Subject: Hand-pushed weeding robot for a vegetable grower

Hello,

We fit camera and recognition systems for farms. One of our customers, a seedling grower, still weeds by hand between the plants in the row, where hoes can't go. We need a wheeled carriage with a robot arm and gripper. One person pushes it over a single row, stops, and it pulls the weeds and drops them aside. We expect to take five a year.

The wheelings beside each row are 840 mm apart, centre to centre. The shed gate is 1,100 mm wide and the van takes 1,400 mm of length. To see the row over it, the pusher needs it below 1,000 mm. Two people lift it, so 55 kg with its battery is the limit. At the row's end there are 1,600 mm to turn in or to shift across to the next row, without lifting.

The crop is 50 mm tall at the first weeding and 200 mm at the last. The gripper must reach any point of a 180 mm square around the row, down to 10 mm below the surface. It must land within 5 mm, take rosettes 35 mm across, hold a 2 mm stem without cutting it, and lift 1.5 kg of weed and soil. One weed may take 10 s. A charge has to last eight hours.

It works in dust and light showers. The emergency stop must follow ISO 13850, and the gripper must not drop when power goes. Switched off, the machine must still roll along the row.

Our software runs on a Jetson Nano (100 x 80 mm) and an Arduino Mega (102 x 53 mm), with a 25 x 24 mm camera module looking straight down at the row.

I understand that you weld, machine and print in house, and have castings, mouldings, sheet metal, rubber and coatings made outside.

Regards

**Design reasoning**

**What the row and the gate fix**

The wheelings set the track at 840 mm. The crop sets the clearance, and it changes over the season, so the carriage height must be adjustable. I take three load cases:
- a 3 g bump
- a 200 N sideways shove with one wheel caught in a rut
- 1.5 kg in the gripper at the edge of its reach

**Choosing the arm, gripper and wheels**

| Choice | Taken | Alternative, and why it loses |
|---|---|---|
| Arm | delta, three fixed motors | Jointed arm: a 3.6 kg motor at an elbow 0.3 m out asks 10.6 N m for itself, more than the motor holds. Gantry: three slides, one with over 210 mm of stroke, in soil dust |
| Shoulder drive | direct stepper | Reducer: 0.5° of play moves an elbow 1.5 mm |
| Gripper | three fingers | Two jaws need a turning wrist to fit between seedlings |
| Wheels | swivelling forks, locked every 45° | Free castors wander out of the wheeling; fixed wheels can't shift across |
| Truss legs | leaning in 14° | Upright tubes under the rail at 310 mm from the middle stand in the way of a turning wheel, which reaches in to 242 mm |

**Reaching the corners of the square**

The upper arms are 170 mm and the forearms 415 mm, on shoulders 55 mm from the centre. The hardest point is a corner of the square, 10 mm deep, with the legs at their highest. There one arm hangs 78.6° below level; its range ends at 80°.

With the claw central and the arms level, about 2.7 kg of claw, rods and payload ask 2.7 × 9.81 / 3 × 0.17 = 1.5 N m of each shoulder. I estimate 5.8 N m in the outermost pose. The 86 mm stepper gives 6 N m running and 8.5 N m holding. Its own bearings carry the arm, whose mid-plane is 22 mm from the motor's face. A full step of 1.8° moves the elbow 5.3 mm, so the drivers must microstep.

Each forearm is a pair of 5 mm rods, 40 mm apart, which keeps the platform level. Rod ends with opposite threads let the length be set by turning the rod.

There are no brakes. At 45° above level a steel keeper in each arm meets a 25 N magnet, 94 mm out: 2.3 N m, against about 0.4 N m of weight. The jaws then hang about 170 mm above the soil at the second leg setting and 260 mm at the highest.

**Holding a thin stem without cutting it**

A geared motor turns an M10 x 1.5 spindle. The nut moves 7 mm and pushes three links, which spread the fingers' tails. Three rubber wedges of 120° close face to face, so a stem is pressed and not sheared.

A coupling slips at 0.6 N m. With thread friction the spindle then gets 0.6 / (0.0045 × 0.29) = 460 N, whatever the motor does. The working limit is 0.3 N m, about 34 N a jaw. The motor is rated at 0.8 N m. The thread holds the grip without current.

**Standing over the crop**

Four trusses of 25 mm tube make a square frame. The legs bolt on at four heights, 45 mm apart. The lowest point over the row is a strut's bolt, 105 to 240 mm above the soil. At the lowest setting a turning wheel passes the leaning tube by 15 mm.

The 200 N shove puts 126 N m into a leg at its lower bolt, at the highest setting. That is 103 MPa in the 25 x 2 mm tube, at the bolt's holes. The 16 mm kingpin gets up to 200 × 0.416 = 83 N m, or 207 MPa in S355; the notch at its shoulder and the 3 g bump are still to be worked out. Thin tubes have sleeves at their through bolts, so that tightening can't crush them.

Three beams carry the arm's base. A second plate, the cradle, ties the motor brackets together below. Three struts brace it to the bottom bars.

**Power, stop and cables**

A 48 V, 30 Ah battery holds 1,440 Wh. It sits with the electronics in a box on the rear left quarter. Switches, fan and most grommets are in two fixed walls, so the cover lifts off without a wire on it.

The stop button breaks both sides of the contactor and relay coils. Letting it out starts nothing. At a stop, relays short the motor windings, which brakes the arms. The claw's lead follows one arm and one rod, with free loops at shoulder, elbow and wrist. The camera looks down through a window in a closed hood under the cradle.

**How five a year are made**

Nothing here pays for a mould or die, so the shapes suit saw, laser, lathe and drill jig.

| Pieces | Material | Process and what it asks |
|---|---|---|
| Frame tubes, legs, beams, struts | S235 | sawn, drilled in jigs; riveted tabs hold the trusses for welding |
| Stems | S355 | turned, head milled |
| Fork parts | S235 | sawn, turned or laser cut; bearing bores reamed after welding |
| Base plate, motor brackets | S235, 3 mm | laser cut, folded; dowels place the brackets |
| Cradle, arms, platform, carrier, fingers | 6061-T6 | laser cut from plate, holes finished in a jig |
| Arm hubs, bearing housing | 6061-T6 | turned |
| Forearm rods | C45 | threaded at both ends |
| Spindle, slip hub, sleeves, spacers | 303 | turned |
| Claw posts, links | 304 | faced tube; laser cut |
| Claw nut, swivel pads | acetal | laser cut, drilled |
| Jaws, hood, sensor holders | PA12 | printed in powder |
| Jaw pads | natural rubber | laser cut, bonded |
| Tray, deck, cover | 5052-H32 | laser cut, folded |
| Corner panel | plywood | laser cut, painted |
| Interface board | FR4 | circuit board |

Wheels, motors, rod ends, index plungers, drivers and converters are bought.

**Assembly and service**

Trusses are riveted, welded to the corner tubes and painted; wheels and legs follow. The arm's base is built on the bench with its motors and lowered onto the frame. Claw, rods and struts come next, then the box and cables. For service, the cover comes off with four screws. Once the leads to the boards are unplugged, four nuts free the deck to reach the battery.

**Check against the brief**

| Target | Verdict |
|---|---|
| Track 840 mm | met |
| Gate 1,100 mm | met: 980 mm, wheels straight |
| Length 1,400 mm | met: 1,246 mm, wheels straight |
| Height 1,000 mm | met: 898 mm at the highest setting |
| 55 kg | specified at 48 kg, which is what the pieces add up to; within the limit, to be weighed |
| Turning in 1,600 mm | met: 1,364 mm circle; wheels also lock across |
| Crop 50 to 200 mm | frame met: 105 to 240 mm clearance; claw missed above 80 mm |
| 180 mm square, 10 mm deep | met at every leg height |
| 1.5 kg | to be tested: 5.8 of 6 N m is thin |
| 35 mm rosette | missed by 4 mm: with a 5 mm aiming error it asks 35 + 2 × 5 = 45 mm, and the open pads leave 41 mm free; the fingers must open wider |
| 2 mm stem, 5 mm aim | to be tested |
| 10 s a weed | to be tested; two claw strokes take 2.8 s |
| Eight hours | missed at 170 W: the arms park at 10% charge, after 7.6 h. It holds below 162 W |
| Stop to ISO 13850 | to be assessed: the circuit must reach at least performance level c, and the button lacks a yellow background |
| No drop without power | missed in mid-work: the claw sinks, at an estimated 50 mm/s, and must be lifted by hand to its magnets. Once parked, it stays up |
| Rolls when switched off | met with the arms parked |
| Pushed by one person | to be tested: the force on soft soil isn't known |
| Weeds dropped aside | met: the claw can open 120 mm from the row's middle, 30 mm outside the square |
| Dust and showers | to be tested: the box has seals, an air filter and open slots only in its floor, but shoulders and claw are open; their motors need covers |
| Computer, controller, camera | met: all three have their places |

Some other weak spots stay open and must be settled before release:
- The shoulder motors have no encoders, so a lost step shows only at the next homing: fit them.
- Only the controller keeps the rods off the cradle; one shoulder run alone to its end can leave the safe space. The cradle needs buffers there.
- A locked fork has about 1° of play each way. If it wanders on trial, the swivel pads need tighter holes.
- A 200 N hand on the box may sag its slanted side by an estimated 6 mm. That side needs its own bearer.

To be done next. The model below has none of it yet, and all three hold up its release:
1. Put a spring-applied brake with a hand release on each shoulder motor, holding more than 5.8 N m without current. Its room and coil power are to be worked out.
2. Fit a bigger battery: eight hours ask 170 × 8 / 0.9 = 1,511 Wh, or 31.5 Ah, plus what the brake coils draw. Brakes, battery, any longer legs and fingers and the other changes together may add 7 kg.
3. With the jaws 10 mm deep, the bearing housing under the finger carrier is 80 mm above the soil: ask the buyer whether it may press on taller plants beside the weed. If not, fingers and legs must both be longer, so that the parked jaws still clear a 200 mm crop; that costs grip.

design.py (build123d, millimetres) builds the pieces and their assembly, and ends with product, the parts list, where each made piece names the folder of its shop programs. Its other words: bodies: what moves as one, the first standing still; joins: how the copies of a body hold; joints: a tree, each at 0 in the pose drawn; stops: copies that meet at the end of a range; loops: pins that close a linkage; couples: gears, screws, belts and cables; rolls: how it runs on the floor; cables: drawn only; order: each copy with the way it comes from, and how far; show: about six seconds of the product at work; along: threaded on before the wire is fixed; yearly: how many are made in a year; spec: the ratings, loads, sizes and flows of such a product; drives: what moves each axis; tools: tool points with their payload. Part 1 of 4:

FILE: design.py
"""Weeding rover: a pushed four-wheel carriage with a delta arm and a three-finger claw."""

from collections import namedtuple
from math import acos, atan2, cos, degrees, hypot, radians, sin, sqrt, tan

from build123d import *


# ---------------------------------------------------------------- frame
HALF = 420  # middle to the centre of a corner tube
TUBE, BEAM, SLIM = 25, 20, 16  # square tubes: frame, beams, struts and forks
WALL, CORNER_WALL, LEG_WALL, TUBE_INNER_R = 1, 1.5, 2, 1
TUBE_R = WALL + TUBE_INNER_R
RAIL_TOP, STUB_TOP, BAR_TOP, CORNER_FOOT = 656, 512, 188, 470
RAIL_Z, STUB_Z, BAR_Z = RAIL_TOP - TUBE / 2, STUB_TOP - TUBE / 2, BAR_TOP - TUBE / 2
RAIL_UNDER = RAIL_TOP - TUBE
LEAN, HANGER_X = 14, 310  # the hangers lean in from this place under the rail
TOP_TAB, LAP_TAB = 18, 24  # one wall runs on as a riveted tab
TAB_CUT = 2.2  # so deep the side walls at a tab are cut square
RIVET, RIVET_HOLE, RIVET_PITCH, RIVET_RISE = 4, 4.2, 12, 10
CLINCH = {4: (7.9, 2, 5.4), 6: (11, 4, 8.7)}  # self-clinching nuts: body, height, hole
CLEAR = {3: 3.4, 4: 4.5, 5: 5.5, 6: 6.6, 8: 9, 10: 10.5}
SIDES = ("front", "right", "rear", "left")
Sleeve = namedtuple("Sleeve", "d bore length")
SLEEVE_PLAY = 0.2
SLEEVES = {  # each goes in through one wall and stands on the other, so that its bolt can't crush the thin tube
    "Rail": Sleeve(10, CLEAR[6], TUBE - WALL),
    "Beam": Sleeve(10, CLEAR[6], BEAM - WALL),
    "Base": Sleeve(13, CLEAR[8], BEAM - WALL),
    "Foot": Sleeve(10, CLEAR[6], SLIM - WALL),
    "Axle": Sleeve(13, 10.2, SLIM - WALL),
    "Bearer": Sleeve(8, CLEAR[5], SLIM - WALL + BEAM),
}
WASHER_T, CORNER_DRAIN, CORNER_DRAIN_Z = 1.6, 5, 478

# ---------------------------------------------------------------- legs, forks, wheels
LEG_FOOT, LEG_TOP, LEG_Y = 444, 781, HALF + TUBE
LEG_HOLE_Z, LEG_PITCH, LEG_HOLES = 494, 45, 6  # four heights, 135 from lowest to highest
LEG_BOLT_Z = (LEG_HOLE_Z + LEG_PITCH, LEG_HOLE_Z + 3 * LEG_PITCH)
RIVET_NUT_D, RIVET_NUT_L = 9, 14
CAP, CAP_H, CAP_ROOF, CAP_STRETCH = 33, 28, 3, 0.8
STEM_D, STEM_BOLT_Z = 22, 454
STEM_BAR, STEM_SQUARE, STEM_TOP, STEM_LEAD, STEM_COLLAR = 25, 20.6, 484, 3, 3  # the leg stands on the collar, the square head is bonded in it
SEAM_D, SEAM_DEPTH = 16, 0.8  # a flute in the head clears the tube's seam
KINGPIN_D, KINGPIN_SCREW, KINGPIN_TAP, KINGPIN_DRILL = 16, 8, 18, 23  # the stem's lower end is the kingpin
DISC_D, DISC_TOP, DISC_T, LEVER_T = 78, 419, 3, 4
PAD_D, PAD_T = 76, 10
PAD_Z = DISC_TOP - DISC_T - PAD_T
LEVER_Z, LEVER_D, LEVER_REACH, LEVER_W, LEVER_HOLE = PAD_Z - LEVER_T, 60, 105, 24, 10
INDEX_R, INDEX_HOLES, INDEX_PIN, INDEX_PLAY, INDEX_STROKE = 30, 8, 7, 0.8, 7  # a plunger under the lever's tail locks the fork in the pad every 45 degrees
PLUNGER_THREAD, PLUNGER_PITCH, PLUNGER_HEX, PLUNGER_L, KNOB_D, KNOB_Z, LEVER_TAIL_W = 10, 1, 12, 18, 22, (-24, -8), 18  # mini index plunger M10 x 1
PAD_STUD, PAD_STUD_L, PAD_STUD_R, PAD_STUD_PLAY = 8, 8, 19, 0.2  # two studs under the disc keep the pad from turning
PAD_STUD_SINK = 12  # a countersink in the pad takes each stud's weld collar
CROWN_D, CROWN_WALL, CROWN_L, PLUG_H = 22, 1.5, 128, 6
CROWN_Z = LEVER_Z - CROWN_D / 2
BUSH_D, BUSH_BORE, BUSH_L, BUSH_PLAY = 24, 18, 26, 0.2
BUSH_Z = CROWN_Z - CROWN_D / 2 - 2
LINER_L, LINER_FLANGE, LINER_T, LINER_PRESS = 12, 24, 1, 0.06  # flanged plain bearing 16 x 18 x 12
SPRING_D, SPRING_BORE, SPRING_T, SPRING_FITTED, END_WASHER = 31.5, 16.3, 0.8, 1.25, Sleeve(24, 8.4, 2)  # disc spring DIN 2093 C 31.5, 1.85 high when free
KINGPIN_END = BUSH_Z - LINER_T - 2 * SPRING_FITTED
HUB_WIDTH, AXLE, AXLE_L = 88, 10, 140
BLADE_X, BLADE_TAIL, BLADE_SHORT = (HUB_WIDTH + SLIM) / 2, 16, 8.5
BLADE_HOLES, BLADE_HOLE = (42, 66), 5  # mudguard holes, below the crown
WHEEL_R, TYRE_W, TYRE_WALL, TREAD, TREAD_BLOCKS = 178, 40, 4, 1.5, 48
RIM_R, RIM_BED, RIM_IN, RIM_W = 145, 139.5, 120, 32  # bead seat ETRTO 279
SPOKES, SPOKE_D, SPOKE_R, SPOKE_X, SPOKE_LACE = 20, 2, 18, 27, 60

# ---------------------------------------------------------------- delta
AZIMUTHS = (180, 300, 60)
SHOULDER_R, SHOULDER_Z = 55, 606
UPPER_ARM, FOREARM, ROD_PAIR, WRIST_R = 170, 415, 40, 42
PLATFORM_AT = Vector(-80, -66, 212)
ARM_UP, ARM_DOWN = -45, 80  # from level, down positive; it takes in the 200 x 200 patch of soil at every height of the legs
PLATE, PLATE_R = 3, 3  # steel sheet of base, brackets and lugs, and its bend radius
BASE_Z = RAIL_TOP + BEAM
BASE_IN, BASE_EDGE, BASE_SKIRT, BASE_NOTCH, BASE_BOLT_R = 108, 148, 18, 18, 153
SPARE_HOLES, SPARE_HOLE = [(-22, -8), (3, -27)], 8
BEAM_ENDS = {"front": (240, -282), "right": (0, 0), "rear": (120, 198)}  # the base's corner, the place along the rail
BEAM_IN, BEAM_OUT = 18, 12
# NEMA 34 face: 86 square, holes on 69.6, pilot 73, shaft 14 with a 5 mm key
MOTOR, MOTOR_L, MOTOR_HOLES, MOTOR_PILOT, SHAFT, SHAFT_L, KEY, KEY_L = 86, 118, 69.6, 73, 14, 34, 5, 20
TIE_SCREWS, TIE_HEAD, CAP_BOSS = (72, 44), 6.5, 20  # in the motor's end cap
MOTOR_FACE, MOTOR_FLANGE, MOTOR_CAP, MOTOR_NOTCH, MOTOR_LEAD = 22, 10, 16, 28.5, (-21, 33)
BRACKET_IN, BRACKET_CORNER = 46.5, 40
BRACKET_TOP = BASE_Z - SHOULDER_Z
BRACKET_FLANGE, CHEEK_TOP, CHEEK_FOOT, FIXING_V = 32, 66, 50, 39
STUD_U, CRADLE_SCREW_U = (50, 84), (26, 62)
DOWEL, DOWEL_U, DOWEL_HOLE, STUD_HOLES, CRADLE_HOLE = 4, 16, 4.05, (CLEAR[6], 6.1), 5.8  # a dowel and the outer stud place each bracket
THICK = 10  # aluminium plate of arms, platform and cradle
CRADLE_Z = SHOULDER_Z - BRACKET_IN - PLATE - THICK
CRADLE_IN, CRADLE_TIP, CRADLE_BAR, CRADLE_SEAT, CRADLE_GUSSET = 103, 200, 12, 50, 150
CRADLE_SLOT, CRADLE_SLOT_U = 26, 40  # the arms swing through the cradle
HUB_D, HUB_L, HUB_SPIGOT, HUB_CIRCLE, KEYWAY_TO = 44, 12, 24, 34, 9.3
HUB_LIP, HUB_LIP_BORE, HUB_SLIT, PINCH, PINCH_Y, PINCH_SEAT, PINCH_BORE = 2, 12, 1.5, 5, -13, 7, 9  # the hub stops on the shaft's end and clamps it
ARM_ROOT, ARM_TIP, JOINT_HOLE = 26, 16, 4.1
BALL_D, BALL_L, BALL_NECK, EYE_D, EYE_W, SHANK_D, SHANK_END, ROD_SEAT = 11, 14, 5.6, 17, 4.5, 8, 24, 14
SPACER_D, SPACER_L = 8, (ROD_PAIR - THICK - BALL_L) / 2
ROD_D, ROD_THREAD, ROD_L = 5, 16, FOREARM - 2 * ROD_SEAT
LEDGE_W, LEDGE_H, LEDGE_V, LEDGE_SCREW_U, LEDGE_SCREW_V = 18, 7, -95, 94, (-72, -24)
SENSOR, SENSOR_U, SENSOR_V, SENSOR_Z, SENSOR_PITCH, LUG_T = (18, 10, 30), 119, 7, 669, 16, 4
LEDGE_STEP = (6, 3)
TIP_RELIEF = (6, 2)  # under the ledge, for the tip of the box bearer's screw
PARK_X, KEEPER_TOP, KEEPER_D, KEEPER_T, KEEPER_TAP, KEEPER_DRILL = 94, 10.5, 10, 2, 7, 9.5  # a steel keeper, let into each arm, lands on a magnet at the top of its swing
MAGNET, MAGNET_STUD, PARK_BOSS, INSERT = (10, 4.5), 7, (11, 9), Sleeve(4, 3, 4)  # pot magnet with an M3 stud in a heat-set insert
LEDGE_POST = Sleeve(5, 3.2, 15)
HOOD, HOOD_H, HOOD_WALL, HOOD_EAR, HOOD_BOSS, LENS_HOLE, WINDOW_D, WINDOW_T = (34, 50), 20, 2.5, 24, 6, 12, 15, 1
HOOD_Y, HOOD_SLOT, GLAND_LIP, GLAND_SQUEEZE = 6, (18, 14), 1.5, 1.5  # the lead is laid into a slot that is open to the rim, and the cradle presses its gland shut
RIBBON, RIBBON_T, RIBBON_IN, RIBBON_OUT, RIBBON_BOOT = 16, 0.3, 4, 5, 8  # the lead's ends: 15 ways at 1.0 pitch
CAMERA_HOLES = [(x, y) for x in (-10.5, 10.5) for y in (0, -12.5)]  # camera module, holes on 21 x 12.5

# ---------------------------------------------------------------- struts
LONG_SLOPE, SHORT_SLOPE = 53, 68
Strut = namedtuple("Strut", "along heading slope foot lug")  # place along the bar, heading, slope, from the kink to the bolt, the lug's heading
STRUTS = {"front": Strut(82, 302, LONG_SLOPE, 38, 302), "right": Strut(0, 0, SHORT_SLOPE, 75, 0), "rear": Strut(-21, 90, SHORT_SLOPE, 55, 0)}
FOOT_END, LUG_REACH, LUG_W, LUG_ENDS = 14, 22, 24, (-10, 37)
OUTRIGGER = [(-45, 140), (0, 112), (25, 102), (-12, 150), (-12, 192), (8, 213), (34, 213), (34, 237), (-8, 237), (-36, 206)]  # the cradle's arm for the rear strut goes round the sweep of the forearms
FOOT_Z, LUG_Z = BAR_TOP + SLIM / 2, CRADLE_Z - PLATE

# ---------------------------------------------------------------- claw, heights from the wrist balls
FINGERS = (0, 120, 240)
PLATFORM_D, EAR_END, POST_R, POST_D, POST_BORE = 56, 6, 22, 7, 4.5
CAN_D, CAN_TOP, GEARHEAD_D, GEARHEAD_L, GEAR_PILOT, GEAR_CIRCLE, GEAR_SHAFT, GEAR_FLAT, GEAR_SHAFT_END = 46, 88, 37, 18, 12, 28, 6, 2.5, -16
SPINDLE_TOP, COLLAR_HEX, COLLAR_END, COLLAR_FLOOR = -6, 17, -20, -17
SLIP_HUB, SLIP_RING, SLIP_PLAY, RING_PRESS = Sleeve(10, 5, 10), Sleeve(11.5, 10, 8), 0.06, 0.08  # slip coupling: a tolerance ring between the collar and a hub that floats on the shaft's flat
SCREW_D, SCREW_PITCH, SCREW_RELIEF, SCREW_NECK, SCREW_END = 10, 1.5, 3, 7.6, -37.5
BEARING_BORE, BEARING_D, BEARING_W, BEARING_Z, TAIL_END, TAIL_NECK, TAIL_RELIEF = 6, 19, 6, -54, -63, 4.6, 1.5  # bearing 626, sealed on both sides
CARRIER_Z, CARRIER_T, CARRIER_HUB, CLEVIS_W = -68, 10, 30, 18
HOUSING_D, HOUSING_BODY, HOUSING_BORE, HOUSING_RELIEF, HOUSING_FOOT, HOUSING_TOP, HOUSING_PRESS, BEARING_PRESS = 23, 26, 8, 15, -72, -38, 0.04, 0.01
Clip = namedtuple("Clip", "groove width t rim gap")  # the groove's diameter and width; the ring's thickness, its free edge and its opening
BEARING_CLIP, HOUSING_CLIP = Clip(20, 1.1, 1, 15.5, 4), Clip(22, 1.3, 1.2, 27.5, 2)  # grooves to DIN 472 for a 19 bore and DIN 471 for a 23 shaft
POST_L = -THICK / 2 - CARRIER_Z - CARRIER_T
PIVOT_R, PIVOT_Z, TAIL, PIN, PIN_RUN, PIVOT_BUSH, PIVOT_PRESS = 22, CARRIER_Z + CARRIER_T / 2, 22, 3, 3.05, 4.5, 0.04
FINGER_T, FINGER_BOSS, FINGER_BELLY, FINGER_PLAY, TIP_Z = 8, 5, ((16, -40), (26, -40)), 0.3, -162
GRIP_LEAN, FORK_FLOOR = 14.5, TAIL - 4.5  # the fingers' swing until the pads meet
# Each jaw carries a rubber wedge of a third of a turn. The three close face to face, so that a stem is pressed and not sheared
WEDGE_ANGLE, WEDGE_H, WEDGE_BACK, JAW_HALF = 120, 15, 10, 13
SOLE_T, SOLE_BACK, JAW_CHEEK = 4, 3.5, (12, 17)  # the sole meets the ground, and stands back from the pad's faces
TENON_AT, TENON_LEAN, TENON, SOCKET_WALL, SOCKET_PLAY = (17, -3), 25, (6, 16), 3.5, 0.15  # the finger's end in its jaw
LINK_L, LINK_W, LINK_T, LINK_SLOT = 18, 7, 2, 2.5
NUT_D, NUT_T, NUT_PIN_R, NUT_GUIDE = 18, 10, 12, 60
NUT_Z = PIVOT_Z + TAIL + sqrt(LINK_L**2 - (PIVOT_R - NUT_PIN_R) ** 2)
NUT_TRAVEL = NUT_Z - NUT_T / 2 - HOUSING_TOP  # until the nut lands on the housing, with the pads squeezed by 0.8
CLAW_SHUT = int(NUT_TRAVEL / SCREW_PITCH * 360)

# ---------------------------------------------------------------- box and corner panel
BOX_LEFT, BOX_RIGHT, BOX_FRONT, BOX_REAR, BOX_KNEE, BOX_SLANT = -436, -110, 46, 425, 180, 30
BOX = [(BOX_LEFT, BOX_FRONT), (BOX_RIGHT, BOX_FRONT), (BOX_RIGHT, BOX_KNEE), (BOX_RIGHT - (BOX_REAR - BOX_KNEE) * tan(radians(BOX_SLANT)), BOX_REAR), (BOX_LEFT, BOX_REAR)]
FRONT_WALL, SLANT_WALL, REAR_WALL, LEFT_WALL = 0, 2, 3, 4
COVER_Z, COVER_TOP, COVER_T, COVER_R, BEND_RELIEF = 668, 808, 1.2, 1.5, 1
TRAY_T, TRAY_R, TRAY_H = 3, 3, 26
FLOOR = RAIL_TOP + TRAY_T
NOTCH_X, NOTCH_TOP, NOTCH_SILL = (-385, -340), 688, 672
ENTRY_X, ENTRY_Z, ENTRY_LIP = (-375, -362), (NOTCH_SILL + NOTCH_TOP) / 2, 1.2  # where the motor and claw cables leave
BEARER_Y, BEARER_ENDS = 62, (-406, -85)  # under the box's front edge, from the left rail to the base plate
FIXED_WALLS, FIXED_H, COVER_LIP = (SLANT_WALL, REAR_WALL), 148, 18  # these walls belong to the tray, so that no wire hangs on the cover
COVER_PLAY = (1, 1, 1, 0.1, 0.1)  # by wall: the cover lies against the two that it is screwed to
COVER_SCREWS = [(REAR_WALL, 30, 796.5), (REAR_WALL, 125, 796.5), (LEFT_WALL, 80, 675), (LEFT_WALL, 330, 675)]
MOTOR_CABLE, CLAW_CABLE, SENSOR_CABLE, CAMERA_CABLE = 7, 5.5, 3, 4
Grommet = namedtuple("Grommet", "s z hole ways")  # ways: each cable's place across the grommet, and its diameter
SIGNAL_WAYS = [(8, SENSOR_CABLE), (-3, SENSOR_CABLE), (-8, SENSOR_CABLE), (2.5, CAMERA_CABLE)]  # home sensors 1 to 3, camera
GROMMETS = [Grommet(42, 739, 12, [(0, MOTOR_CABLE)]), Grommet(100, 739, 12, [(0, MOTOR_CABLE)]), Grommet(73, 772, 25, SIGNAL_WAYS)]
STOP_S, ISOLATOR_S, SWITCH_Z, STOP_HOLE = 45, 105, 772, 22.3  # 22 mm panel fitting, a palm's width from the leg
ISOLATOR, ISOLATOR_STUDS, ISOLATOR_BUSH = (51, 19, 41), 35, 12.7  # one-pole DC breaker with a 1/2-32 bush
CHARGE_S, CHARGE_Z, CHARGE_D = 105, 708, 16  # GX16 socket
FAN, FAN_T, FAN_HOLES, FAN_S, FAN_Z, GUARD, GUARD_T, GUARD_EAR, LOUVRES = 60, 15, 50, 170, 757, 64, 10, 3, 5  # it blows filtered air in
VENT_X, VENT_Y, VENT_PITCH, VENTS, VENT = (-222, -177, -130), 90, 26, 4, (5, 20)  # air and water leave through the floor, beside the drivers
SEAL_SQUEEZE = 1
TRAY_BOLTS = [(-HALF, 75), (-HALF, 230), (-HALF, 375)]  # its far end rests on the rear rail
BEARER_STUDS, BEARER_SCREW_X, TRAY_WASHER = [(-385, BEARER_Y), (-135, BEARER_Y)], -94, Sleeve(18, 6.4, WASHER_T)  # the bearer's inner end hangs from the base plate
BATTERY, BATTERY_AT, FOAM_T, FOAM_FITTED = (135, 290, 80), (-345, 231), 6, 4
DECK_T, DECK_R, DECK_PLAY, DECK_FOOT, DECK_LIP, DECK_SCREW_X, DECK_WINDOW = 2, 2, 1, 20, 18, 55, (60, 46)
DECK_TOP = FLOOR + BATTERY[2] + FOAM_FITTED + DECK_T
DECK_X, DECK_Y = BATTERY[0] / 2 + DECK_PLAY + DECK_T, BATTERY[1] / 2 + DECK_PLAY + DECK_T
DECK_SCREWS = [(x, y) for x in (-DECK_SCREW_X, DECK_SCREW_X) for y in (-DECK_Y - DECK_FOOT + 7, DECK_Y + DECK_FOOT - 7)]
Unit = namedtuple("Unit", "at size pitch")  # a unit on the tray, on two studs in line along y
DRIVERS = [Unit((x, 147), (34, 100, 75), 112) for x in (-245, -200, -155)]
CONVERTER_12, CONTACTOR = Unit((-231, 250), (74, 54, 32), 65), Unit((-249, 320), (44, 38, 55), 49)
FUSE, TERMINALS = Unit((-260, 378), (20, 24, 24), 35), Unit((-180, 230), (20, 40, 20), 51)
TRAY_UNITS, EAR_T = [*DRIVERS, CONVERTER_12, CONTACTOR, FUSE, TERMINALS], 3
STANDOFF_D, STANDOFF_L, PCB_T = 4.2, 8, 1.6
BOARD_Z = DECK_TOP - DECK_T + STANDOFF_L
Board = namedtuple("Board", "at turn size holes hole", defaults=[3.2])  # a board on the deck; side sockets face the free air on the right
CONVERTER_5 = Board((-45, 80), 90, (64, 30), [(-27, 0), (27, 0)])
INTERFACE = Board((0, -90), 0, (132, 100), [(x, y) for x in (-58, 0, 58) for y in (-45, 45)])
PLUGS = {"supply": (-44, 42), "controller": (28, 43), "claw": (-41, -34), "fan": (-14, -44), "stop": (-14, -33), "contactor": (-14, -22),
         **{f"sensor {k + 1}": (14 + 14 * k, -44) for k in range(3)}, **{f"driver {k + 1}": (22 + 15 * k, 25) for k in range(3)},
         **{f"{lead} {k + 1}": (x, 19 * k - 31.5) for lead, x in (("output", 49.5), ("motor", 59.5)) for k in range(3)}}  # on the interface board
CONTROLLER = Board((0, -5), 180, (101.6, 53.3), [(-36.8, -24.1), (-35.6, 24.1), (45.7, -24.1), (39.4, 24.1)])  # Arduino Mega pattern
HEADER_X, HEADER_Y, HEADER_TOP, HEADER_PIN, SHIELD_Z, SHIELD_PLUG = (-30, 34), 24, 10, 0.8, 13.5, (-20, 12)
COMPUTER = Board((22, 80), 90, (100, 80), [(x, y) for x in (-46, 40) for y in (-23, 35)], 2.75)  # Jetson Nano pattern, M2.5 on 86 x 58
Port = namedtuple("Port", "at out tongue grip")  # a side socket: its mouth, the way it faces, and the width, height and length of its plug's tongue and grip
USB_B = Port((-55, 11, 7), (-1, 0, 0), (8, 7.3, 9), (12, 11, 28))
USB_A = Port((-10, -41, 13), (0, -1, 0), (12, 4.5, 9), (16, 8, 28))
JACK = Port((-32.5, -41, 8), (0, -1, 0), (5.5, 5.5, 9), (10, 10, 28))
PLUG_GRIP = 0.05  # a socket's contact springs are drawn as a tight fit
PANEL_T, PANEL_EDGE = 6, HALF + 12
PANEL = [(85, PANEL_EDGE), (278, 85), (PANEL_EDGE, 205), (PANEL_EDGE, PANEL_EDGE)]
PANEL_SCREWS, PILOT = [(140, HALF), (370, HALF), (HALF, 240)], 3.3
RAIL_TIES, FRONT_TIE, BEAM_TIES, BEAM_TAPES, TIE_W, TIE_T = (-255, -110), -340, (85, 225), (100, 165), 4, 1
REAR_TIES, ARM_TIE_X, ROD_TIES, CRADLE_TIE_Y = (-120, 70), 105, (85, 170), 95

# ---------------------------------------------------------------- features
X, Y, Z = Vector(1, 0, 0), Vector(0, 1, 0), Vector(0, 0, 1)
CUT = Mode.SUBTRACT
Drill = namedtuple("Drill", "at along d depth kind blind pitch sink", defaults=["plain", 0, 0, 0])  # kind: plain, tap or ream; blind: depth drilled for a blind thread; pitch: of a fine thread; sink: diameter of a countersink
Flange = namedtuple("Flange", "start end outline")  # outline: (along the bend, height over the sheet's outer face)


def heading(angle):
    return Vector(cos(radians(angle)), sin(radians(angle)), 0)


def polar(angle, u, v=0, z=0):
    """The point u outward along that heading, v to its left and z high."""
    return heading(angle) * u + heading(angle + 90) * v + Z * z


def place(at, z=Z, x=None):
    return Plane(origin=at, x_dir=x, z_dir=z).location


def square(pitch):
    return [(x * pitch / 2, y * pitch / 2) for x in (-1, 1) for y in (-1, 1)]


def block(xs, ys, zs, mode=Mode.ADD):
    with Locations([(sum(xs) / 2, sum(ys) / 2, sum(zs) / 2)]):
        Box(abs(xs[1] - xs[0]), abs(ys[1] - ys[0]), abs(zs[1] - zs[0]), mode=mode)


def boss(d, z0, z1, mode=Mode.ADD):
    with Locations([(0, 0, (z0 + z1) / 2)]):
        Cylinder(d / 2, abs(z1 - z0), mode=mode)


def hexagon(across, z0, z1, mode=Mode.ADD):
    with BuildSketch(Plane.XY.offset(z0)) as flats:
        RegularPolygon(across / 2, 6, major_radius=False)
    extrude(flats.sketch, z1 - z0, mode=mode)


def prism(points, plane, depth, mode=Mode.ADD):
    with BuildSketch(plane) as outline:
        Polygon(*points, align=None)
    extrude(outline.sketch, depth, dir=plane.z_dir, mode=mode)


def turned(profile, mode=Mode.ADD):
    """A profile of (radius, z), revolved about z."""
    with BuildSketch(Plane.XZ) as section:
        Polygon(*profile, align=None)
    revolve(section.sketch, Axis.Z, mode=mode)


def drill(holes):
    for hole in holes:
        with Locations(place(hole.at, hole.along)):
            boss(hole.d, 0, hole.depth, CUT)
            if hole.sink:
                Cone(hole.sink / 2, 0, hole.sink / 2, align=(Align.CENTER, Align.CENTER, Align.MIN), mode=CUT)


def drilled_end(d, depth):
    """The tap drill's hole beyond a blind thread, with its point."""
    boss(d, 0, depth, CUT)
    with Locations((0, 0, depth)):
        Cone(d / 2, 0, d / 2 / tan(radians(59)), align=(Align.CENTER, Align.CENTER, Align.MIN), mode=CUT)


def square_tube(side, x0, x1, start=0, end=0, wall=WALL):
    """Tube along x; start and end are the mitres of its cuts."""
    with BuildSketch(Plane.YZ.offset(x0 - side)) as section:
        RectangleRounded(side, side, TUBE_INNER_R + wall)
        RectangleRounded(side - 2 * wall, side - 2 * wall, TUBE_INNER_R, mode=CUT)
    extrude(section.sketch, x1 - x0 + 2 * side)
    a, b = side * tan(radians(start)), side * tan(radians(end))
    prism([(x0 - a, -side), (x1 - b, -side), (x1 + b, side), (x0 + a, side)], Plane.XY.offset(-side), 2 * side, Mode.INTERSECT)


def side_shoulder(x, way, mitre, side):
    """Where that side wall ends: square, and clear of the mitre."""
    return x + min((side * y * tan(radians(mitre)) for y in (TUBE / 2 - WALL, TUBE / 2)), key=lambda shift: way * shift)


def leave_tab(x, way, mitre):
    """Beyond the mitred shoulder at x, only the bottom wall stays."""
    shift, far = TUBE * tan(radians(mitre)), x + way * 2 * TUBE
    prism([(x - shift, -TUBE), (far, -TUBE), (far, TUBE), (x + shift, TUBE)], Plane.XY.offset(WALL - TUBE / 2), TUBE, CUT)
    for side in (-1, 1):
        block((side_shoulder(x, way, mitre, side), far), (side * (TUBE / 2 - TAB_CUT), side * TUBE), (WALL - TUBE / 2, TUBE), CUT)


def fold(flange, t, r, z=0, up=1):
    """A right-angled flange on a sheet whose outer face lies at z; the sheet is to the left of start to end."""
    start, end = Vector(*flange.start, z), Vector(*flange.end, z)
    along = (end - start).normalized()
    out = along.cross(Z)
    with BuildSketch(Plane(start + Z * up * (r + t), x_dir=out, z_dir=-along)) as bend:
        Circle(r + t)
        Circle(r, mode=CUT)
        Rectangle(r + t, r + t, align=(Align.MIN, Align.MAX if up > 0 else Align.MIN), mode=Mode.INTERSECT)
    extrude(bend.sketch, (end - start).length, dir=along)
    prism([(s, up * h) for s, h in flange.outline], Plane(start + out * r, x_dir=along, z_dir=out), t)


def plain_flange(start, end, root, height, more=(0, 0)):
    length = hypot(end[0] - start[0], end[1] - start[1])
    return Flange(start, end, [(-more[0], root), (length + more[1], root), (length + more[1], height), (-more[0], height)])


# ---------------------------------------------------------------- frame
SLOPE, SLANT = tan(radians(LEAN)), cos(radians(LEAN))
HANGER_L = (RAIL_UNDER - BAR_TOP) / SLANT
RAIL_HALF = HALF - TUBE / 2


def hanger_x(z):
    return HANGER_X - (RAIL_UNDER - z) * SLOPE


RAIL_RIVETS = [(hanger_x(RAIL_UNDER + RIVET_RISE) + s * RIVET_PITCH / 2, RAIL_UNDER + RIVET_RISE) for s in (-1, 1)]
BAR_RIVETS, STUB_RIVETS = ([(hanger_x(z + s * RIVET_PITCH / 2), z + s * RIVET_PITCH / 2) for s in (-1, 1)] for z in (BAR_Z, STUB_Z))
BAR_HALF, STUB_X = (hanger_x(z) + TUBE / 2 / SLANT for z in (BAR_Z, STUB_Z))
HANGER_ENDS = (-HANGER_L - LAP_TAB / SLANT, TOP_TAB / SLANT)
STUB_ENDS = (-LAP_TAB, RAIL_HALF - STUB_X)


def rivet_hole(x, y):
    return Drill((x, y, -TUBE / 2), (0, 0, 1), RIVET_HOLE, 2 * WALL)


def upright_hole(x, d, depth=TUBE, side=TUBE):
    return Drill((x, -side / 2, 0), (0, 1, 0), d, depth)


def sleeve_holes(x, name="Rail", way=Y, proud=0):
    """The sleeve passes the wall on that side, its bolt the other."""
    sleeve, middle = SLEEVES[name], Vector(x, 0, 0)
    half = (sleeve.length - proud + WALL) / 2
    return [Drill(tuple(middle - way * half), tuple(way), sleeve.bore, 2 * WALL), Drill(tuple(middle + way * half), tuple(-way), sleeve.d + SLEEVE_PLAY, 2 * WALL)]


def sleeve_profile(sleeve):
    r = sleeve.d / 2
    return [(r - 0.2, 0), (r, 0.2), (r, sleeve.length - 0.2), (r - 0.2, sleeve.length)]


def make_crush_sleeve(sleeve):
    with BuildPart() as crush:
        turned([(sleeve.bore / 2, 0), *sleeve_profile(sleeve), (sleeve.bore / 2, sleeve.length)])
    return crush.part


def along_side(side, points):
    """Where those of the points that lie over that side's rail stand along it."""
    turn = 90 * SIDES.index(side)
    return [round(Vector(p).dot(heading(turn)), 1) for p in points if abs(Vector(p).dot(heading(turn - 90)) - HALF) < 1]


def rail_holes(side):
    holes = [rivet_hole(hand * x, RAIL_Z - z) for hand in (-1, 1) for x, z in RAIL_RIVETS]
    holes += sleeve_holes(BEAM_ENDS[side][1]) if side in BEAM_ENDS else []
    holes += [hole for x in along_side(side, TRAY_BOLTS) for hole in sleeve_holes(x)]
    return holes + [upright_hole(x, PILOT, 2 * WALL) for x in along_side(side, PANEL_SCREWS)]


def make_rail(side):
    with BuildPart() as rail:
        square_tube(TUBE, -RAIL_HALF, RAIL_HALF)
        drill(rail_holes(side))
    return rail.part


def bar_holes(side):
    holes = [rivet_hole(hand * x, BAR_Z - z) for hand in (-1, 1) for x, z in BAR_RIVETS]
    return holes + (sleeve_holes(STRUTS[side].along) if side in STRUTS else [])


def make_bar(side):
    with BuildPart() as bar:
        square_tube(TUBE, -BAR_HALF, BAR_HALF, LEAN, -LEAN)
        drill(bar_holes(side))
    return bar.part


def hanger_holes(hand):
    spots = [Vector(hand * (x - HANGER_X), z - RAIL_UNDER) for x, z in RAIL_RIVETS + BAR_RIVETS + STUB_RIVETS]
    return [rivet_hole(p.dot(heading(90 - hand * LEAN)), p.dot(heading(-hand * LEAN))) for p in spots]


def make_hanger(hand):
    with BuildPart() as hanger:
        square_tube(TUBE, *HANGER_ENDS, hand * LEAN, hand * LEAN)
        leave_tab(0, 1, hand * LEAN)
        leave_tab(-HANGER_L, -1, hand * LEAN)
        drill(hanger_holes(hand))
    return hanger.part


def stub_holes(hand):
    return [rivet_hole(x - STUB_X, hand * (STUB_Z - z)) for x, z in STUB_RIVETS]


def make_stub(hand):
    with BuildPart() as stub:
        square_tube(TUBE, *STUB_ENDS, -hand * LEAN)
        leave_tab(0, -1, -hand * LEAN)
        drill(stub_holes(hand))
    return stub.part


CORNER_HOLES = [*(upright_hole(z - CORNER_FOOT, RIVET_NUT_D, 2 * CORNER_WALL) for z in LEG_BOLT_Z), Drill((CORNER_DRAIN_Z - CORNER_FOOT, 0, TUBE / 2), (0, 0, -1), CORNER_DRAIN, TUBE)]


def make_corner():
    with BuildPart() as corner:
        square_tube(TUBE, 0, RAIL_TOP - CORNER_FOOT, wall=CORNER_WALL)
        drill(CORNER_HOLES)
    return corner.part


LEG_ROW = [LEG_HOLE_Z + k * LEG_PITCH for k in range(LEG_HOLES)]
LEG_DRILLING = [upright_hole(z - LEG_FOOT, CLEAR[6]) for z in (STEM_BOLT_Z, *LEG_ROW)]  # the leg's wall bears 7 kN under a washer, so it has no sleeves


def make_leg():
    with BuildPart() as leg:
        square_tube(TUBE, 0, LEG_TOP - LEG_FOOT, wall=LEG_WALL)
        drill(LEG_DRILLING)
    return leg.part


def on_side(side, along, z):
    return polar(90 * SIDES.index(side) - 90, HALF, along, z)


def beam_line(side):
    corner, along = BEAM_ENDS[side]
    return polar(corner, BASE_BOLT_R, 0, RAIL_TOP + BEAM / 2), on_side(side, along, RAIL_TOP + BEAM / 2)


def beam_span(side):
    inner, outer = beam_line(side)
    return (outer - inner).length


def beam_holes(side):
    return sleeve_holes(0, "Base") + sleeve_holes(beam_span(side), "Beam")


def make_beam(side):
    with BuildPart() as beam:
        square_tube(BEAM, -BEAM_IN, beam_span(side) + BEAM_OUT)
        drill(beam_holes(side))
    return beam.part


BEARER_HOLES = [*(hole for x, y in BEARER_STUDS for hole in sleeve_holes(x, "Foot")), *sleeve_holes(BEARER_SCREW_X, "Bearer", proud=BEAM)]


def make_bearer():
    with BuildPart() as bearer:
        square_tube(SLIM, *BEARER_ENDS)
        drill(BEARER_HOLES)
    return bearer.part


def strut_length(slope):
    return (LUG_Z - FOOT_Z) / sin(radians(slope))


def strut_points(side):
    """The foot's bolt, the kink, the head and the lug's screw."""
    along, angle, slope, foot, lug = STRUTS[side]
    bolt = on_side(side, along, FOOT_Z)
    kink = bolt - heading(angle) * foot
    head = kink + polar(angle, -(LUG_Z - FOOT_Z) / tan(radians(slope)), 0, LUG_Z - FOOT_Z)
    return bolt, kink, head, head - heading(lug) * LUG_REACH


def make_strut(slope):
    with BuildPart() as strut:
        square_tube(SLIM, 0, strut_length(slope), 90 - slope, -slope / 2)
    return strut.part


def foot_holes(side):
    return sleeve_holes(STRUTS[side].foot, "Foot")


def make_strut_foot(side):
    with BuildPart() as foot:
        square_tube(SLIM, 0, STRUTS[side].foot + FOOT_END, STRUTS[side].slope / 2)
        drill(foot_holes(side))
    return foot.part


def make_strut_lug():
    with BuildPart() as lug:
        with BuildSketch():
            with Locations((sum(LUG_ENDS) / 2, 0)):
                RectangleRounded(LUG_ENDS[1] - LUG_ENDS[0], LUG_W, 4)
            Circle(CLEAR[6] / 2, mode=CUT)
        extrude(amount=PLATE)
    return lug.part


def make_panel():
    with BuildPart() as panel:
        with BuildSketch() as outline:
            Polygon(*PANEL, align=None)
            fillet(outline.vertices(), 2)
            with Locations(*PANEL_SCREWS):
                Circle(CLEAR[4] / 2, mode=CUT)
        extrude(amount=PANEL_T)
    return panel.part


# ---------------------------------------------------------------- forks
STEM_L, NECK_L, KINGPIN_L = STEM_TOP - DISC_TOP, LEG_FOOT - DISC_TOP, DISC_TOP - KINGPIN_END
STEM_HOLES = [Drill((0, -STEM_SQUARE / 2, STEM_BOLT_Z - DISC_TOP), (0, 1, 0), 6, STEM_SQUARE, "tap"), Drill((0, 0, -KINGPIN_L), (0, 0, 1), KINGPIN_SCREW, KINGPIN_TAP, "tap", KINGPIN_DRILL)]
KINGPIN_R, SEAM_Y = KINGPIN_D / 2 - 0.03, STEM_SQUARE / 2 - SEAM_DEPTH + SEAM_D / 2
STEM_NECK = [(KINGPIN_R - 0.5, -KINGPIN_L), (KINGPIN_R, 0.5 - KINGPIN_L), (KINGPIN_R, 0), (STEM_D / 2, 0), (STEM_D / 2, NECK_L - STEM_COLLAR), (STEM_BAR / 2, NECK_L - STEM_COLLAR)]
STEM_TIP = [(STEM_BAR / 2, STEM_L - STEM_LEAD), (STEM_BAR / 2 - STEM_LEAD, STEM_L)]


def make_stem():
    drilled, core = KINGPIN_DRILL - KINGPIN_L, (KINGPIN_SCREW - 1.25) / 2
    with BuildPart() as stem:
        turned([(0, -KINGPIN_L), *STEM_NECK, *STEM_TIP, (0, STEM_L)])
        with BuildSketch(Plane.XY.offset(NECK_L)) as flats:
            Circle(STEM_BAR)
            Rectangle(STEM_SQUARE, STEM_SQUARE, mode=CUT)
            with Locations((0, SEAM_Y)):
                Circle(SEAM_D / 2)
        extrude(flats.sketch, STEM_L, mode=CUT)
        turned([(0, -KINGPIN_L), (core, -KINGPIN_L), (core, drilled), (0, drilled + core / tan(radians(59)))], CUT)
        drill(STEM_HOLES)
    return stem.part


def make_disc():
    with BuildPart() as disc:
        with BuildSketch():
            Circle(DISC_D / 2)
            Circle((KINGPIN_D + BUSH_PLAY) / 2, mode=CUT)
        extrude(amount=DISC_T)
    return disc.part


PAD_STUDS = [polar(180 / INDEX_HOLES + turn, PAD_STUD_R) for turn in (0, 180)]
PAD_HOLES = [
    *(Drill(tuple(polar(k * 360 / INDEX_HOLES, INDEX_R) + Z * PAD_T), (0, 0, -1), INDEX_PIN + INDEX_PLAY, PAD_T) for k in range(INDEX_HOLES)),
    *(Drill(tuple(p + Z * PAD_T), (0, 0, -1), PAD_STUD + PAD_STUD_PLAY, PAD_T, sink=PAD_STUD_SINK) for p in PAD_STUDS),
]


def pad_outline():
    with BuildSketch() as outline:
        Circle(PAD_D / 2)
        Circle(KINGPIN_D / 2 + BUSH_PLAY, mode=CUT)
    return outline.sketch


def make_pad():
    with BuildPart() as pad:
        extrude(pad_outline(), PAD_T)
        drill(PAD_HOLES)
    return pad.part


LEVER_HOLES = [Drill((0, INDEX_R, LEVER_T), (0, 0, -1), PLUNGER_THREAD, LEVER_T, "tap", pitch=PLUNGER_PITCH)]


def lever_outline():
    with BuildSketch() as outline:
        Circle(LEVER_D / 2)
        with Locations((0, -LEVER_REACH / 2)):
            SlotCenterToCenter(LEVER_REACH, LEVER_W, rotation=90)
        with Locations((0, INDEX_R / 2)):
            SlotCenterToCenter(INDEX_R, LEVER_TAIL_W, rotation=90)
        Circle((BUSH_D + BUSH_PLAY) / 2, mode=CUT)
        with Locations((0, -LEVER_REACH)):
            Circle(LEVER_HOLE / 2, mode=CUT)
    return outline.sketch


def make_lever():
    """It is welded to bush and crown from below; its top stays flat for the pad."""
    with BuildPart() as lever:
        extrude(lever_outline(), LEVER_T)
        drill(LEVER_HOLES)
    return lever.part


def make_plunger():
    """Its shoulder, at z = 0, bears on the lever's underside."""
    with BuildPart() as plunger:
        boss(PLUNGER_THREAD, -PLUNGER_L, LEVER_T)
        hexagon(PLUNGER_HEX, KNOB_Z[1] + 2, 0)
        boss(INDEX_PIN + 0.06, -PLUNGER_L, LEVER_T, CUT)
    return plunger.part


def make_index_pin():
    """Pin and knob. Pulled and given a twist, it stays out while the fork is turned."""
    with BuildPart() as pin:
        boss(KNOB_D, *KNOB_Z)
        fillet(pin.edges().sort_by(Axis.Z)[0], 3)
        boss(PLUNGER_THREAD + 0.5, -PLUNGER_L, 0, CUT)
        boss(INDEX_PIN, -PLUNGER_L, LEVER_T + INDEX_STROKE - 0.5)
        chamfer(pin.edges().sort_by(Axis.Z)[-1], 0.5)
    return pin.part


CROWN_ENDS = (BUSH_D / 2 - 5, CROWN_L / 2)
CROWN_COPE = [Drill((0, 0, CROWN_D / 2), (0, 0, -1), BUSH_D, CROWN_D)]


def make_crown():
    """One half of the fork's crown."""
    with BuildPart() as crown:
        with BuildSketch(Plane.YZ.offset(CROWN_ENDS[0])):
            Circle(CROWN_D / 2)
            Circle(CROWN_D / 2 - CROWN_WALL, mode=CUT)
        extrude(amount=CROWN_ENDS[1] - CROWN_ENDS[0])
        drill(CROWN_COPE)
    return crown.part


BUSH_PROFILE = [(BUSH_D / 2 - 0.5, 0), (BUSH_D / 2, 0.5), (BUSH_D / 2, BUSH_L - 0.5), (BUSH_D / 2 - 0.5, BUSH_L)]


def make_bush():
    with BuildPart() as bush:
        turned([(BUSH_BORE / 2, 0), *BUSH_PROFILE, (BUSH_BORE / 2, BUSH_L)])
    return bush.part


def make_liner():
    with BuildPart() as liner:
        boss(LINER_FLANGE, -LINER_T, 0)
        boss(BUSH_BORE + LINER_PRESS, 0, LINER_L - LINER_T)
        boss(KINGPIN_D + 0.04, -LINER_T, LINER_L, CUT)
    return liner.part


def make_disc_spring():
    """As fitted; its rim stands on z = 0."""
    rise = SPRING_FITTED - SPRING_T
    with BuildPart() as spring:
        turned([(SPRING_BORE / 2, rise), (SPRING_D / 2, 0), (SPRING_D / 2, SPRING_T), (SPRING_BORE / 2, SPRING_FITTED)])
    return spring.part


BLADE_DROP = CROWN_Z - WHEEL_R
BLADE_ENDS = (-BLADE_DROP - BLADE_TAIL, -BLADE_SHORT)
BLADE_DRILLING = [*sleeve_holes(-BLADE_DROP, "Axle", -Z), *(upright_hole(-x, BLADE_HOLE, SLIM, SLIM) for x in BLADE_HOLES)]


def make_blade():
    with BuildPart() as blade:
        square_tube(SLIM, *BLADE_ENDS)
        boss(CROWN_D, -SLIM, SLIM, CUT)  # coped to the crown
        drill(BLADE_DRILLING)
    return blade.part


def make_tyre():
    middle, half, bead = WHEEL_R - TYRE_W / 2, TYRE_W / 2, RIM_W / 2 - 2
    with BuildPart() as tyre:
        with BuildSketch(Plane.XZ) as section:
            with Locations((middle, 0)):
                Circle(half)
                with Locations(*[polar(a, half) for a in (-32, 0, 32)]):
                    Circle(TREAD, mode=CUT)
            Rectangle(2 * RIM_R, 2 * TYRE_W, mode=CUT)
            with Locations((RIM_R, 0)):
                Rectangle(2 * (RIM_R - RIM_BED), 2 * bead)
            with Locations((middle, 0)):
                Circle(half - TYRE_WALL, mode=CUT)
            with Locations((RIM_BED, 0)):
                Rectangle(2 * (RIM_R - RIM_BED), 2 * (bead - TYRE_WALL), mode=CUT)
        revolve(section.sketch, Axis.Z)
        with BuildSketch(Plane.XZ, mode=Mode.PRIVATE) as sipe:
            with Locations((middle, 0)):
                Circle(half + 1)
                Circle(half - 1, mode=CUT)
            Rectangle(2 * middle + half * 0.8, 2 * TYRE_W, mode=CUT)
        groove = extrude(sipe.sketch, 1.5, both=True, mode=Mode.PRIVATE)
        add([Rot(0, 0, (k + 0.5) * 360 / TREAD_BLOCKS) * groove for k in range(TREAD_BLOCKS)], mode=CUT)
    return tyre.part


def make_rim():
    side = [(RIM_IN, 5), (RIM_BED - 3, RIM_W / 2), (RIM_R, RIM_W / 2), (RIM_R, RIM_W / 2 - 2), (RIM_BED, RIM_W / 2 - 2)]
    with BuildPart() as rim:
        turned(side + [(r, -z) for r, z in reversed(side)])
    return rim.part


def make_wheel_hub():
    with BuildPart() as hub:
        for k in range(SPOKES):
            angle, lace = k * 360 / SPOKES, SPOKE_LACE if k % 4 < 2 else -SPOKE_LACE
            root, nipple = polar(angle + lace, SPOKE_R, 0, SPOKE_X if k % 2 else -SPOKE_X), polar(angle, RIM_IN + 2)
            with Locations(place(root, nipple - root)):
                boss(SPOKE_D, 0, (nipple - root).length)
        boss(2 * RIM_IN, -HUB_WIDTH, HUB_WIDTH, Mode.INTERSECT)
        side = [(11, SPOKE_X - 4), (SPOKE_R + 4, SPOKE_X - 2), (SPOKE_R + 4, SPOKE_X + 2), (14, SPOKE_X + 2), (14, SPOKE_X + 8), (7.05, SPOKE_X + 8)]
        turned(side + [(r, -z) for r, z in reversed(side)])
    return hub.part


def make_hub_cones():
    with BuildPart() as cones:
        boss(14, -HUB_WIDTH / 2, HUB_WIDTH / 2)
        hexagon(17, SPOKE_X + 8.1, HUB_WIDTH / 2)
        hexagon(17, -HUB_WIDTH / 2, -SPOKE_X - 8.1)
        boss(AXLE + 0.1, -HUB_WIDTH, HUB_WIDTH, CUT)
    return cones.part


def make_cap():
    with BuildPart() as cap:
        with BuildSketch():
            RectangleRounded(CAP + 3, CAP + 3, 4)
        extrude(amount=CAP_ROOF)
        with BuildSketch():
            RectangleRounded(CAP, CAP, 4)
            RectangleRounded(TUBE - CAP_STRETCH, TUBE - CAP_STRETCH, TUBE_R, mode=CUT)
        extrude(amount=CAP_ROOF - CAP_H)
        fillet(cap.edges().group_by(Axis.Z)[-1], 1.5)
    return cap.part


def make_plug():
    with BuildPart() as plug:
        boss(CROWN_D, 0, PLUG_H)
        fillet(plug.edges().sort_by(Axis.Z)[-1], PLUG_H - 1)
        bore = CROWN_D - 2 * CROWN_WALL
        boss(bore - 2, -12, 0)
        with Locations(*[(0, 0, -z) for z in (4, 7, 10)]):
            boss(bore + 0.8, 0, 1)  # ribs, squeezed in the tube
    return plug.part


# ---------------------------------------------------------------- delta base
BASE_FLAT, PLATE_ROOT = BASE_IN - PLATE - PLATE_R, PLATE + PLATE_R


def flat(point):
    return point.X, point.Y


BASE_OUTLINE = [flat(polar(a, u, v)) for a in AZIMUTHS for u, v in [(BASE_FLAT, -BASE_EDGE), (BASE_FLAT, BASE_EDGE)]]
BASE_FLANGES = [plain_flange(flat(polar(a, BASE_FLAT, v0)), flat(polar(a, BASE_FLAT, v1)), PLATE_ROOT, BASE_SKIRT) for a in AZIMUTHS for v0, v1 in [(-BASE_EDGE, -BASE_NOTCH / 2), (BASE_NOTCH / 2, BASE_EDGE)]]
STUDS = [polar(a, u, FIXING_V) for a in AZIMUTHS for u in STUD_U]
LEDGE_SCREWS = [polar(a, LEDGE_SCREW_U, v) for a in AZIMUTHS for v in LEDGE_SCREW_V]
POST_SCREW = LEDGE_SCREWS[4]
DOWELS = [polar(a, DOWEL_U, FIXING_V) for a in AZIMUTHS]
BASE_HOLES = [
    *(Drill(tuple(p + Z * PLATE), (0, 0, -1), 3, PLATE, "tap") for p in LEDGE_SCREWS),
    *(Drill(tuple(p + Z * PLATE), (0, 0, -1), d, PLATE) for p, d in zip(STUDS, 3 * STUD_HOLES)),
    *(Drill(tuple(p + Z * PLATE), (0, 0, -1), DOWEL_HOLE, PLATE, "ream") for p in DOWELS),
    Drill((BEARER_SCREW_X, BEARER_Y, PLATE), (0, 0, -1), 5, PLATE, "tap"),
]

def base_web():
    with BuildSketch() as web:
        Polygon(*BASE_OUTLINE, align=None)
        with Locations(*SPARE_HOLES):
            Circle(SPARE_HOLE / 2, mode=CUT)
        with PolarLocations(BASE_BOLT_R, 3):
            Circle(CLEAR[8] / 2, mode=CUT)
    return web.sketch


def make_base():
    with BuildPart() as base:
        extrude(base_web(), PLATE)
        for flange in BASE_FLANGES:
            fold(flange, PLATE, PLATE_R, PLATE, -1)
        drill(BASE_HOLES)
    return base.part


# The shoulder's pieces: x inward, y up, z along the motor
BRACKET_V = MOTOR_FACE - PLATE
BEND_SIDE, BEND_TOP = BRACKET_IN - PLATE_R, BRACKET_TOP - PLATE_ROOT
CHEEK_H = BEND_TOP - 4
BRACKET_OUTLINE = [(-BRACKET_CORNER, -BEND_SIDE), (BRACKET_IN, -BEND_SIDE), (BRACKET_IN, BEND_TOP), (-BRACKET_CORNER, BEND_TOP), (-BRACKET_CORNER, CHEEK_H), (-BEND_SIDE, CHEEK_H), (-BEND_SIDE, -BRACKET_CORNER), (-BRACKET_CORNER, -BRACKET_CORNER)]
BRACKET_FLANGES = [
    Flange(*BRACKET_OUTLINE[5:7], [(0, PLATE_ROOT), (CHEEK_H + BRACKET_CORNER, PLATE_ROOT), (CHEEK_H + BRACKET_CORNER, CHEEK_FOOT), (0, CHEEK_TOP)]),
    plain_flange(*BRACKET_OUTLINE[0:2], PLATE_ROOT, BRACKET_FLANGE),
    plain_flange(*BRACKET_OUTLINE[2:4], PLATE_ROOT, BRACKET_FLANGE),
]
BRACKET_HOLES = [
    *(Drill((x, y, 0), (0, 0, 1), CLINCH[6][2], PLATE) for x, y in square(MOTOR_HOLES)),
    *(Drill((SHOULDER_R - u, -BRACKET_IN - PLATE, FIXING_V - BRACKET_V), (0, 1, 0), 5, PLATE) for u in CRADLE_SCREW_U),
    *(Drill((SHOULDER_R - u, BRACKET_TOP, FIXING_V - BRACKET_V), (0, -1, 0), 6, PLATE) for u in STUD_U),
    Drill((SHOULDER_R - DOWEL_U, BRACKET_TOP, FIXING_V - BRACKET_V), (0, -1, 0), DOWEL, PLATE, "ream"),
]


def bracket_web():
    with BuildSketch() as web:
        Polygon(*BRACKET_OUTLINE, align=None)
        Circle(MOTOR_PILOT / 2 + 0.15, mode=CUT)
    return web.sketch


def make_bracket():
    with BuildPart() as bracket:
        extrude(bracket_web(), PLATE)
        for flange in BRACKET_FLANGES:
            fold(flange, PLATE, PLATE_R)
        drill(BRACKET_HOLES)
    return bracket.part


CRADLE_SCREWS = [polar(a, u, FIXING_V) for a in AZIMUTHS for u in CRADLE_SCREW_U]
HOOD_SCREWS = [(-HOOD_EAR, 0), (HOOD_EAR, 0)]
CRADLE_HOLES = [
    *(Drill(tuple(p), (0, 0, 1), CRADLE_HOLE, THICK) for p in CRADLE_SCREWS),
    *(Drill((*flat(strut_points(side)[3]), 0), (0, 0, 1), 6, THICK, "tap") for side in STRUTS),
    *(Drill((x, y, 0), (0, 0, 1), 3, THICK, "tap") for x, y in HOOD_SCREWS),
]


def cradle_outline():
    with BuildSketch() as window:
        RegularPolygon(CRADLE_IN - CRADLE_BAR, 3, major_radius=False)
        with Locations((CRADLE_GUSSET, 0)):
            Rectangle(MOTOR, MOTOR, align=(Align.MIN, Align.CENTER), mode=CUT)
        for angle, edge, side in ((-60, CRADLE_SEAT, Align.MAX), (60, -CRADLE_SLOT / 2 - CRADLE_BAR, Align.MIN)):
            with Locations(Rot(0, 0, angle) * Pos(0, edge)):
                Rectangle(4 * CRADLE_TIP, 2 * CRADLE_TIP, align=(Align.CENTER, side), mode=CUT)
        fillet(window.vertices(), 5)
    with BuildSketch() as outline:
        RegularPolygon(CRADLE_IN, 3, major_radius=False)
        RegularPolygon(CRADLE_TIP, 3, major_radius=False, rotation=60, mode=Mode.INTERSECT)
        Polygon(*OUTRIGGER, align=None)
        fillet([v for v in outline.vertices() if any(hypot(v.X - x, v.Y - y) < 1 for x, y in OUTRIGGER)], 6)
        with PolarLocations(CRADLE_IN, 3, start_angle=60):
            RectangleRounded(2 * (CRADLE_IN - CRADLE_SLOT_U), CRADLE_SLOT, 5, mode=CUT)
        with PolarLocations(0, 3):
            add(window.sketch, mode=CUT)
    return outline.sketch


def make_cradle():
    with BuildPart() as cradle:
        extrude(cradle_outline(), THICK)
        drill(CRADLE_HOLES)
    return cradle.part


def motor_section(z):
    with BuildSketch(Plane.XY.offset(z)) as section:
        Rectangle(MOTOR, MOTOR)
        with Locations(*square(2 * MOTOR_NOTCH + 30)):
            RectangleRounded(30, 30, 5, mode=CUT)
    return section.sketch


def make_stator():
    with BuildPart() as stator:
        with BuildSketch():
            RectangleRounded(MOTOR, MOTOR, 5)
            with Locations(*square(MOTOR_HOLES)):
                Circle(CLEAR[6] / 2, mode=CUT)
        extrude(amount=MOTOR_FLANGE)
        extrude(motor_section(MOTOR_FLANGE), MOTOR_L - MOTOR_FLANGE - MOTOR_CAP)
        boss(MOTOR_PILOT, -1.6, 0)
        boss(SHAFT + 0.1, -2, MOTOR_L, CUT)
        boss(53, MOTOR_CAP, MOTOR_L, CUT)
    return stator.part


def make_motor_cap():
    with BuildPart() as cap:
        extrude(motor_section(MOTOR_L - MOTOR_CAP), MOTOR_CAP)
        turned([(29, MOTOR_L - 0.8), (30.5, MOTOR_L - 0.8), (30.5, MOTOR_L), (29, MOTOR_L)], CUT)
        boss(SHAFT + 0.1, 0, MOTOR_L, CUT)
        boss(CAP_BOSS, MOTOR_L - 1, MOTOR_L, CUT)
        with GridLocations(*TIE_SCREWS, 2, 2):
            boss(TIE_HEAD + 1, MOTOR_L - 3, MOTOR_L, CUT)
            boss(TIE_HEAD, MOTOR_L - 3, MOTOR_L - 0.5)
            hexagon(3, MOTOR_L - 2.5, MOTOR_L, CUT)
        with Locations([MOTOR_LEAD]):
            boss(11, MOTOR_L, MOTOR_L + 3)
    return cap.part


KEY_V = MOTOR_FACE - SHAFT_L + 4 + KEY_L / 2


def make_rotor():
    with BuildPart() as rotor:
        boss(SHAFT, -SHAFT_L, MOTOR_L - 3)
        boss(52, MOTOR_CAP + 0.1, MOTOR_L - MOTOR_CAP - 0.1)
        chamfer(rotor.edges().sort_by(Axis.Z)[0], 0.5)
        with BuildSketch(Plane.XZ.offset(-SHAFT / 2 - 2)):
            with Locations((0, KEY_V - MOTOR_FACE)):
                SlotOverall(KEY_L, KEY, rotation=90)
        extrude(amount=KEY, mode=CUT)
    return rotor.part


def make_key():
    with BuildPart() as key:
        with BuildSketch(Plane.XZ.offset(-SHAFT / 2 - 2)):
            SlotOverall(KEY_L, KEY, rotation=90)
        extrude(amount=KEY)
    return key.part


HUB_BOLTS = [flat(polar(60 * k, HUB_CIRCLE / 2)) for k in range(4)]
HUB_STOP = MOTOR_FACE - SHAFT_L - THICK / 2
HUB_END, SPIGOT_R = HUB_STOP - HUB_LIP, HUB_SPIGOT / 2 - 0.02
HUB_PROFILE = [(SPIGOT_R - 0.5, HUB_END), (SPIGOT_R, HUB_END + 0.5), (SPIGOT_R, 0), (HUB_D / 2 - 0.5, 0), (HUB_D / 2, 0.5), (HUB_D / 2, HUB_L - 0.5), (HUB_D / 2 - 0.5, HUB_L)]
HUB_BORE = [(SHAFT / 2 + 0.5, HUB_L), (SHAFT / 2, HUB_L - 0.5), (SHAFT / 2, HUB_STOP), (HUB_LIP_BORE / 2, HUB_STOP)]
HUB_HOLES = [Drill((x, y, HUB_L), (0, 0, -1), 4, HUB_L, "tap") for x, y in HUB_BOLTS]


def make_arm_hub():
    with BuildPart() as hub:
        turned([*HUB_PROFILE, *HUB_BORE, (HUB_LIP_BORE / 2, HUB_END)])
        block((-KEY / 2, KEY / 2), (0, KEYWAY_TO), (HUB_END, HUB_L), CUT)
        block((-HUB_SLIT / 2, HUB_SLIT / 2), (-HUB_D, 0), (HUB_END, HUB_L), CUT)
        drill([Drill((x, PINCH_Y, HUB_L / 2), (1, 0, 0), d, HUB_D) for x, d in ((-HUB_D / 2, PINCH), (0, CLEAR[PINCH]), (PINCH_SEAT, PINCH_BORE))])
        drill(HUB_HOLES)
    return hub.part


KEEPER_SEAT = KEEPER_TOP - KEEPER_T
ARM_HOLES = [
    Drill((0, 0, THICK), (0, 0, -1), HUB_SPIGOT, THICK, "ream"),
    Drill((UPPER_ARM, 0, THICK), (0, 0, -1), JOINT_HOLE, THICK),
    *(Drill((x, y, THICK), (0, 0, -1), CLEAR[4], THICK) for x, y in HUB_BOLTS),
    Drill((PARK_X, -KEEPER_SEAT, THICK / 2), (0, 1, 0), 3, KEEPER_TAP, "tap", KEEPER_DRILL),
]


def arm_width(x):
    return ARM_ROOT + (ARM_TIP - ARM_ROOT) * x / UPPER_ARM


def arm_outline():
    with BuildSketch() as outline:
        Circle(HUB_D / 2 + 1)
        Polygon((0, -ARM_ROOT / 2), (UPPER_ARM, -ARM_TIP / 2), (UPPER_ARM, ARM_TIP / 2), (0, ARM_ROOT / 2), align=None)
        fillet(outline.vertices().filter_by_position(Axis.X, 1, HUB_D / 2), 15)
        with Locations((UPPER_ARM, 0)):
            Circle(ARM_TIP / 2)
        with Locations((PARK_X, -KEEPER_SEAT)):
            RectangleRounded(KEEPER_D + 4, ARM_ROOT, 1.5, align=(Align.CENTER, Align.MAX), mode=CUT)
    return outline.sketch


def make_upper_arm():
    with BuildPart() as arm:
        extrude(arm_outline(), THICK)
        drill(ARM_HOLES)
        with Locations(place(ARM_HOLES[-1].at, Y)):
            drilled_end(2.5, KEEPER_DRILL)
    return arm.part


def make_keeper():
    with BuildPart() as keeper:
        turned([(1.6, -KEEPER_T), (KEEPER_D / 2, -KEEPER_T), (KEEPER_D / 2, 0), (3.36, 0), (1.6, -1.76)])
    return keeper.part


def make_magnet():
    """Its face lies at z = 0."""
    with BuildPart() as magnet:
        boss(MAGNET[0], 0, MAGNET[1])
        boss(3, MAGNET[1], MAGNET[1] + MAGNET_STUD)
    return magnet.part


SPACER_PROFILE = [(SPACER_D / 2 - 0.3, 0), (SPACER_D / 2, 0.3), (SPACER_D / 2, 2), (BALL_NECK / 2 + 0.2, SPACER_L)]


def make_spacer():
    with BuildPart() as spacer:
        turned([(JOINT_HOLE / 2, 0), *SPACER_PROFILE, (JOINT_HOLE / 2, SPACER_L)])
    return spacer.part


def make_rod():
    with BuildPart() as rod:
        boss(ROD_D, 0, ROD_L)
        chamfer(rod.edges().filter_by(GeomType.CIRCLE), 0.6)
    return rod.part


def make_ball():
    with BuildPart() as ball:
        Sphere(BALL_D / 2)
        boss(BALL_NECK, -BALL_L / 2, BALL_L / 2)
        boss(4.05, -BALL_L, BALL_L, CUT)
    return ball.part
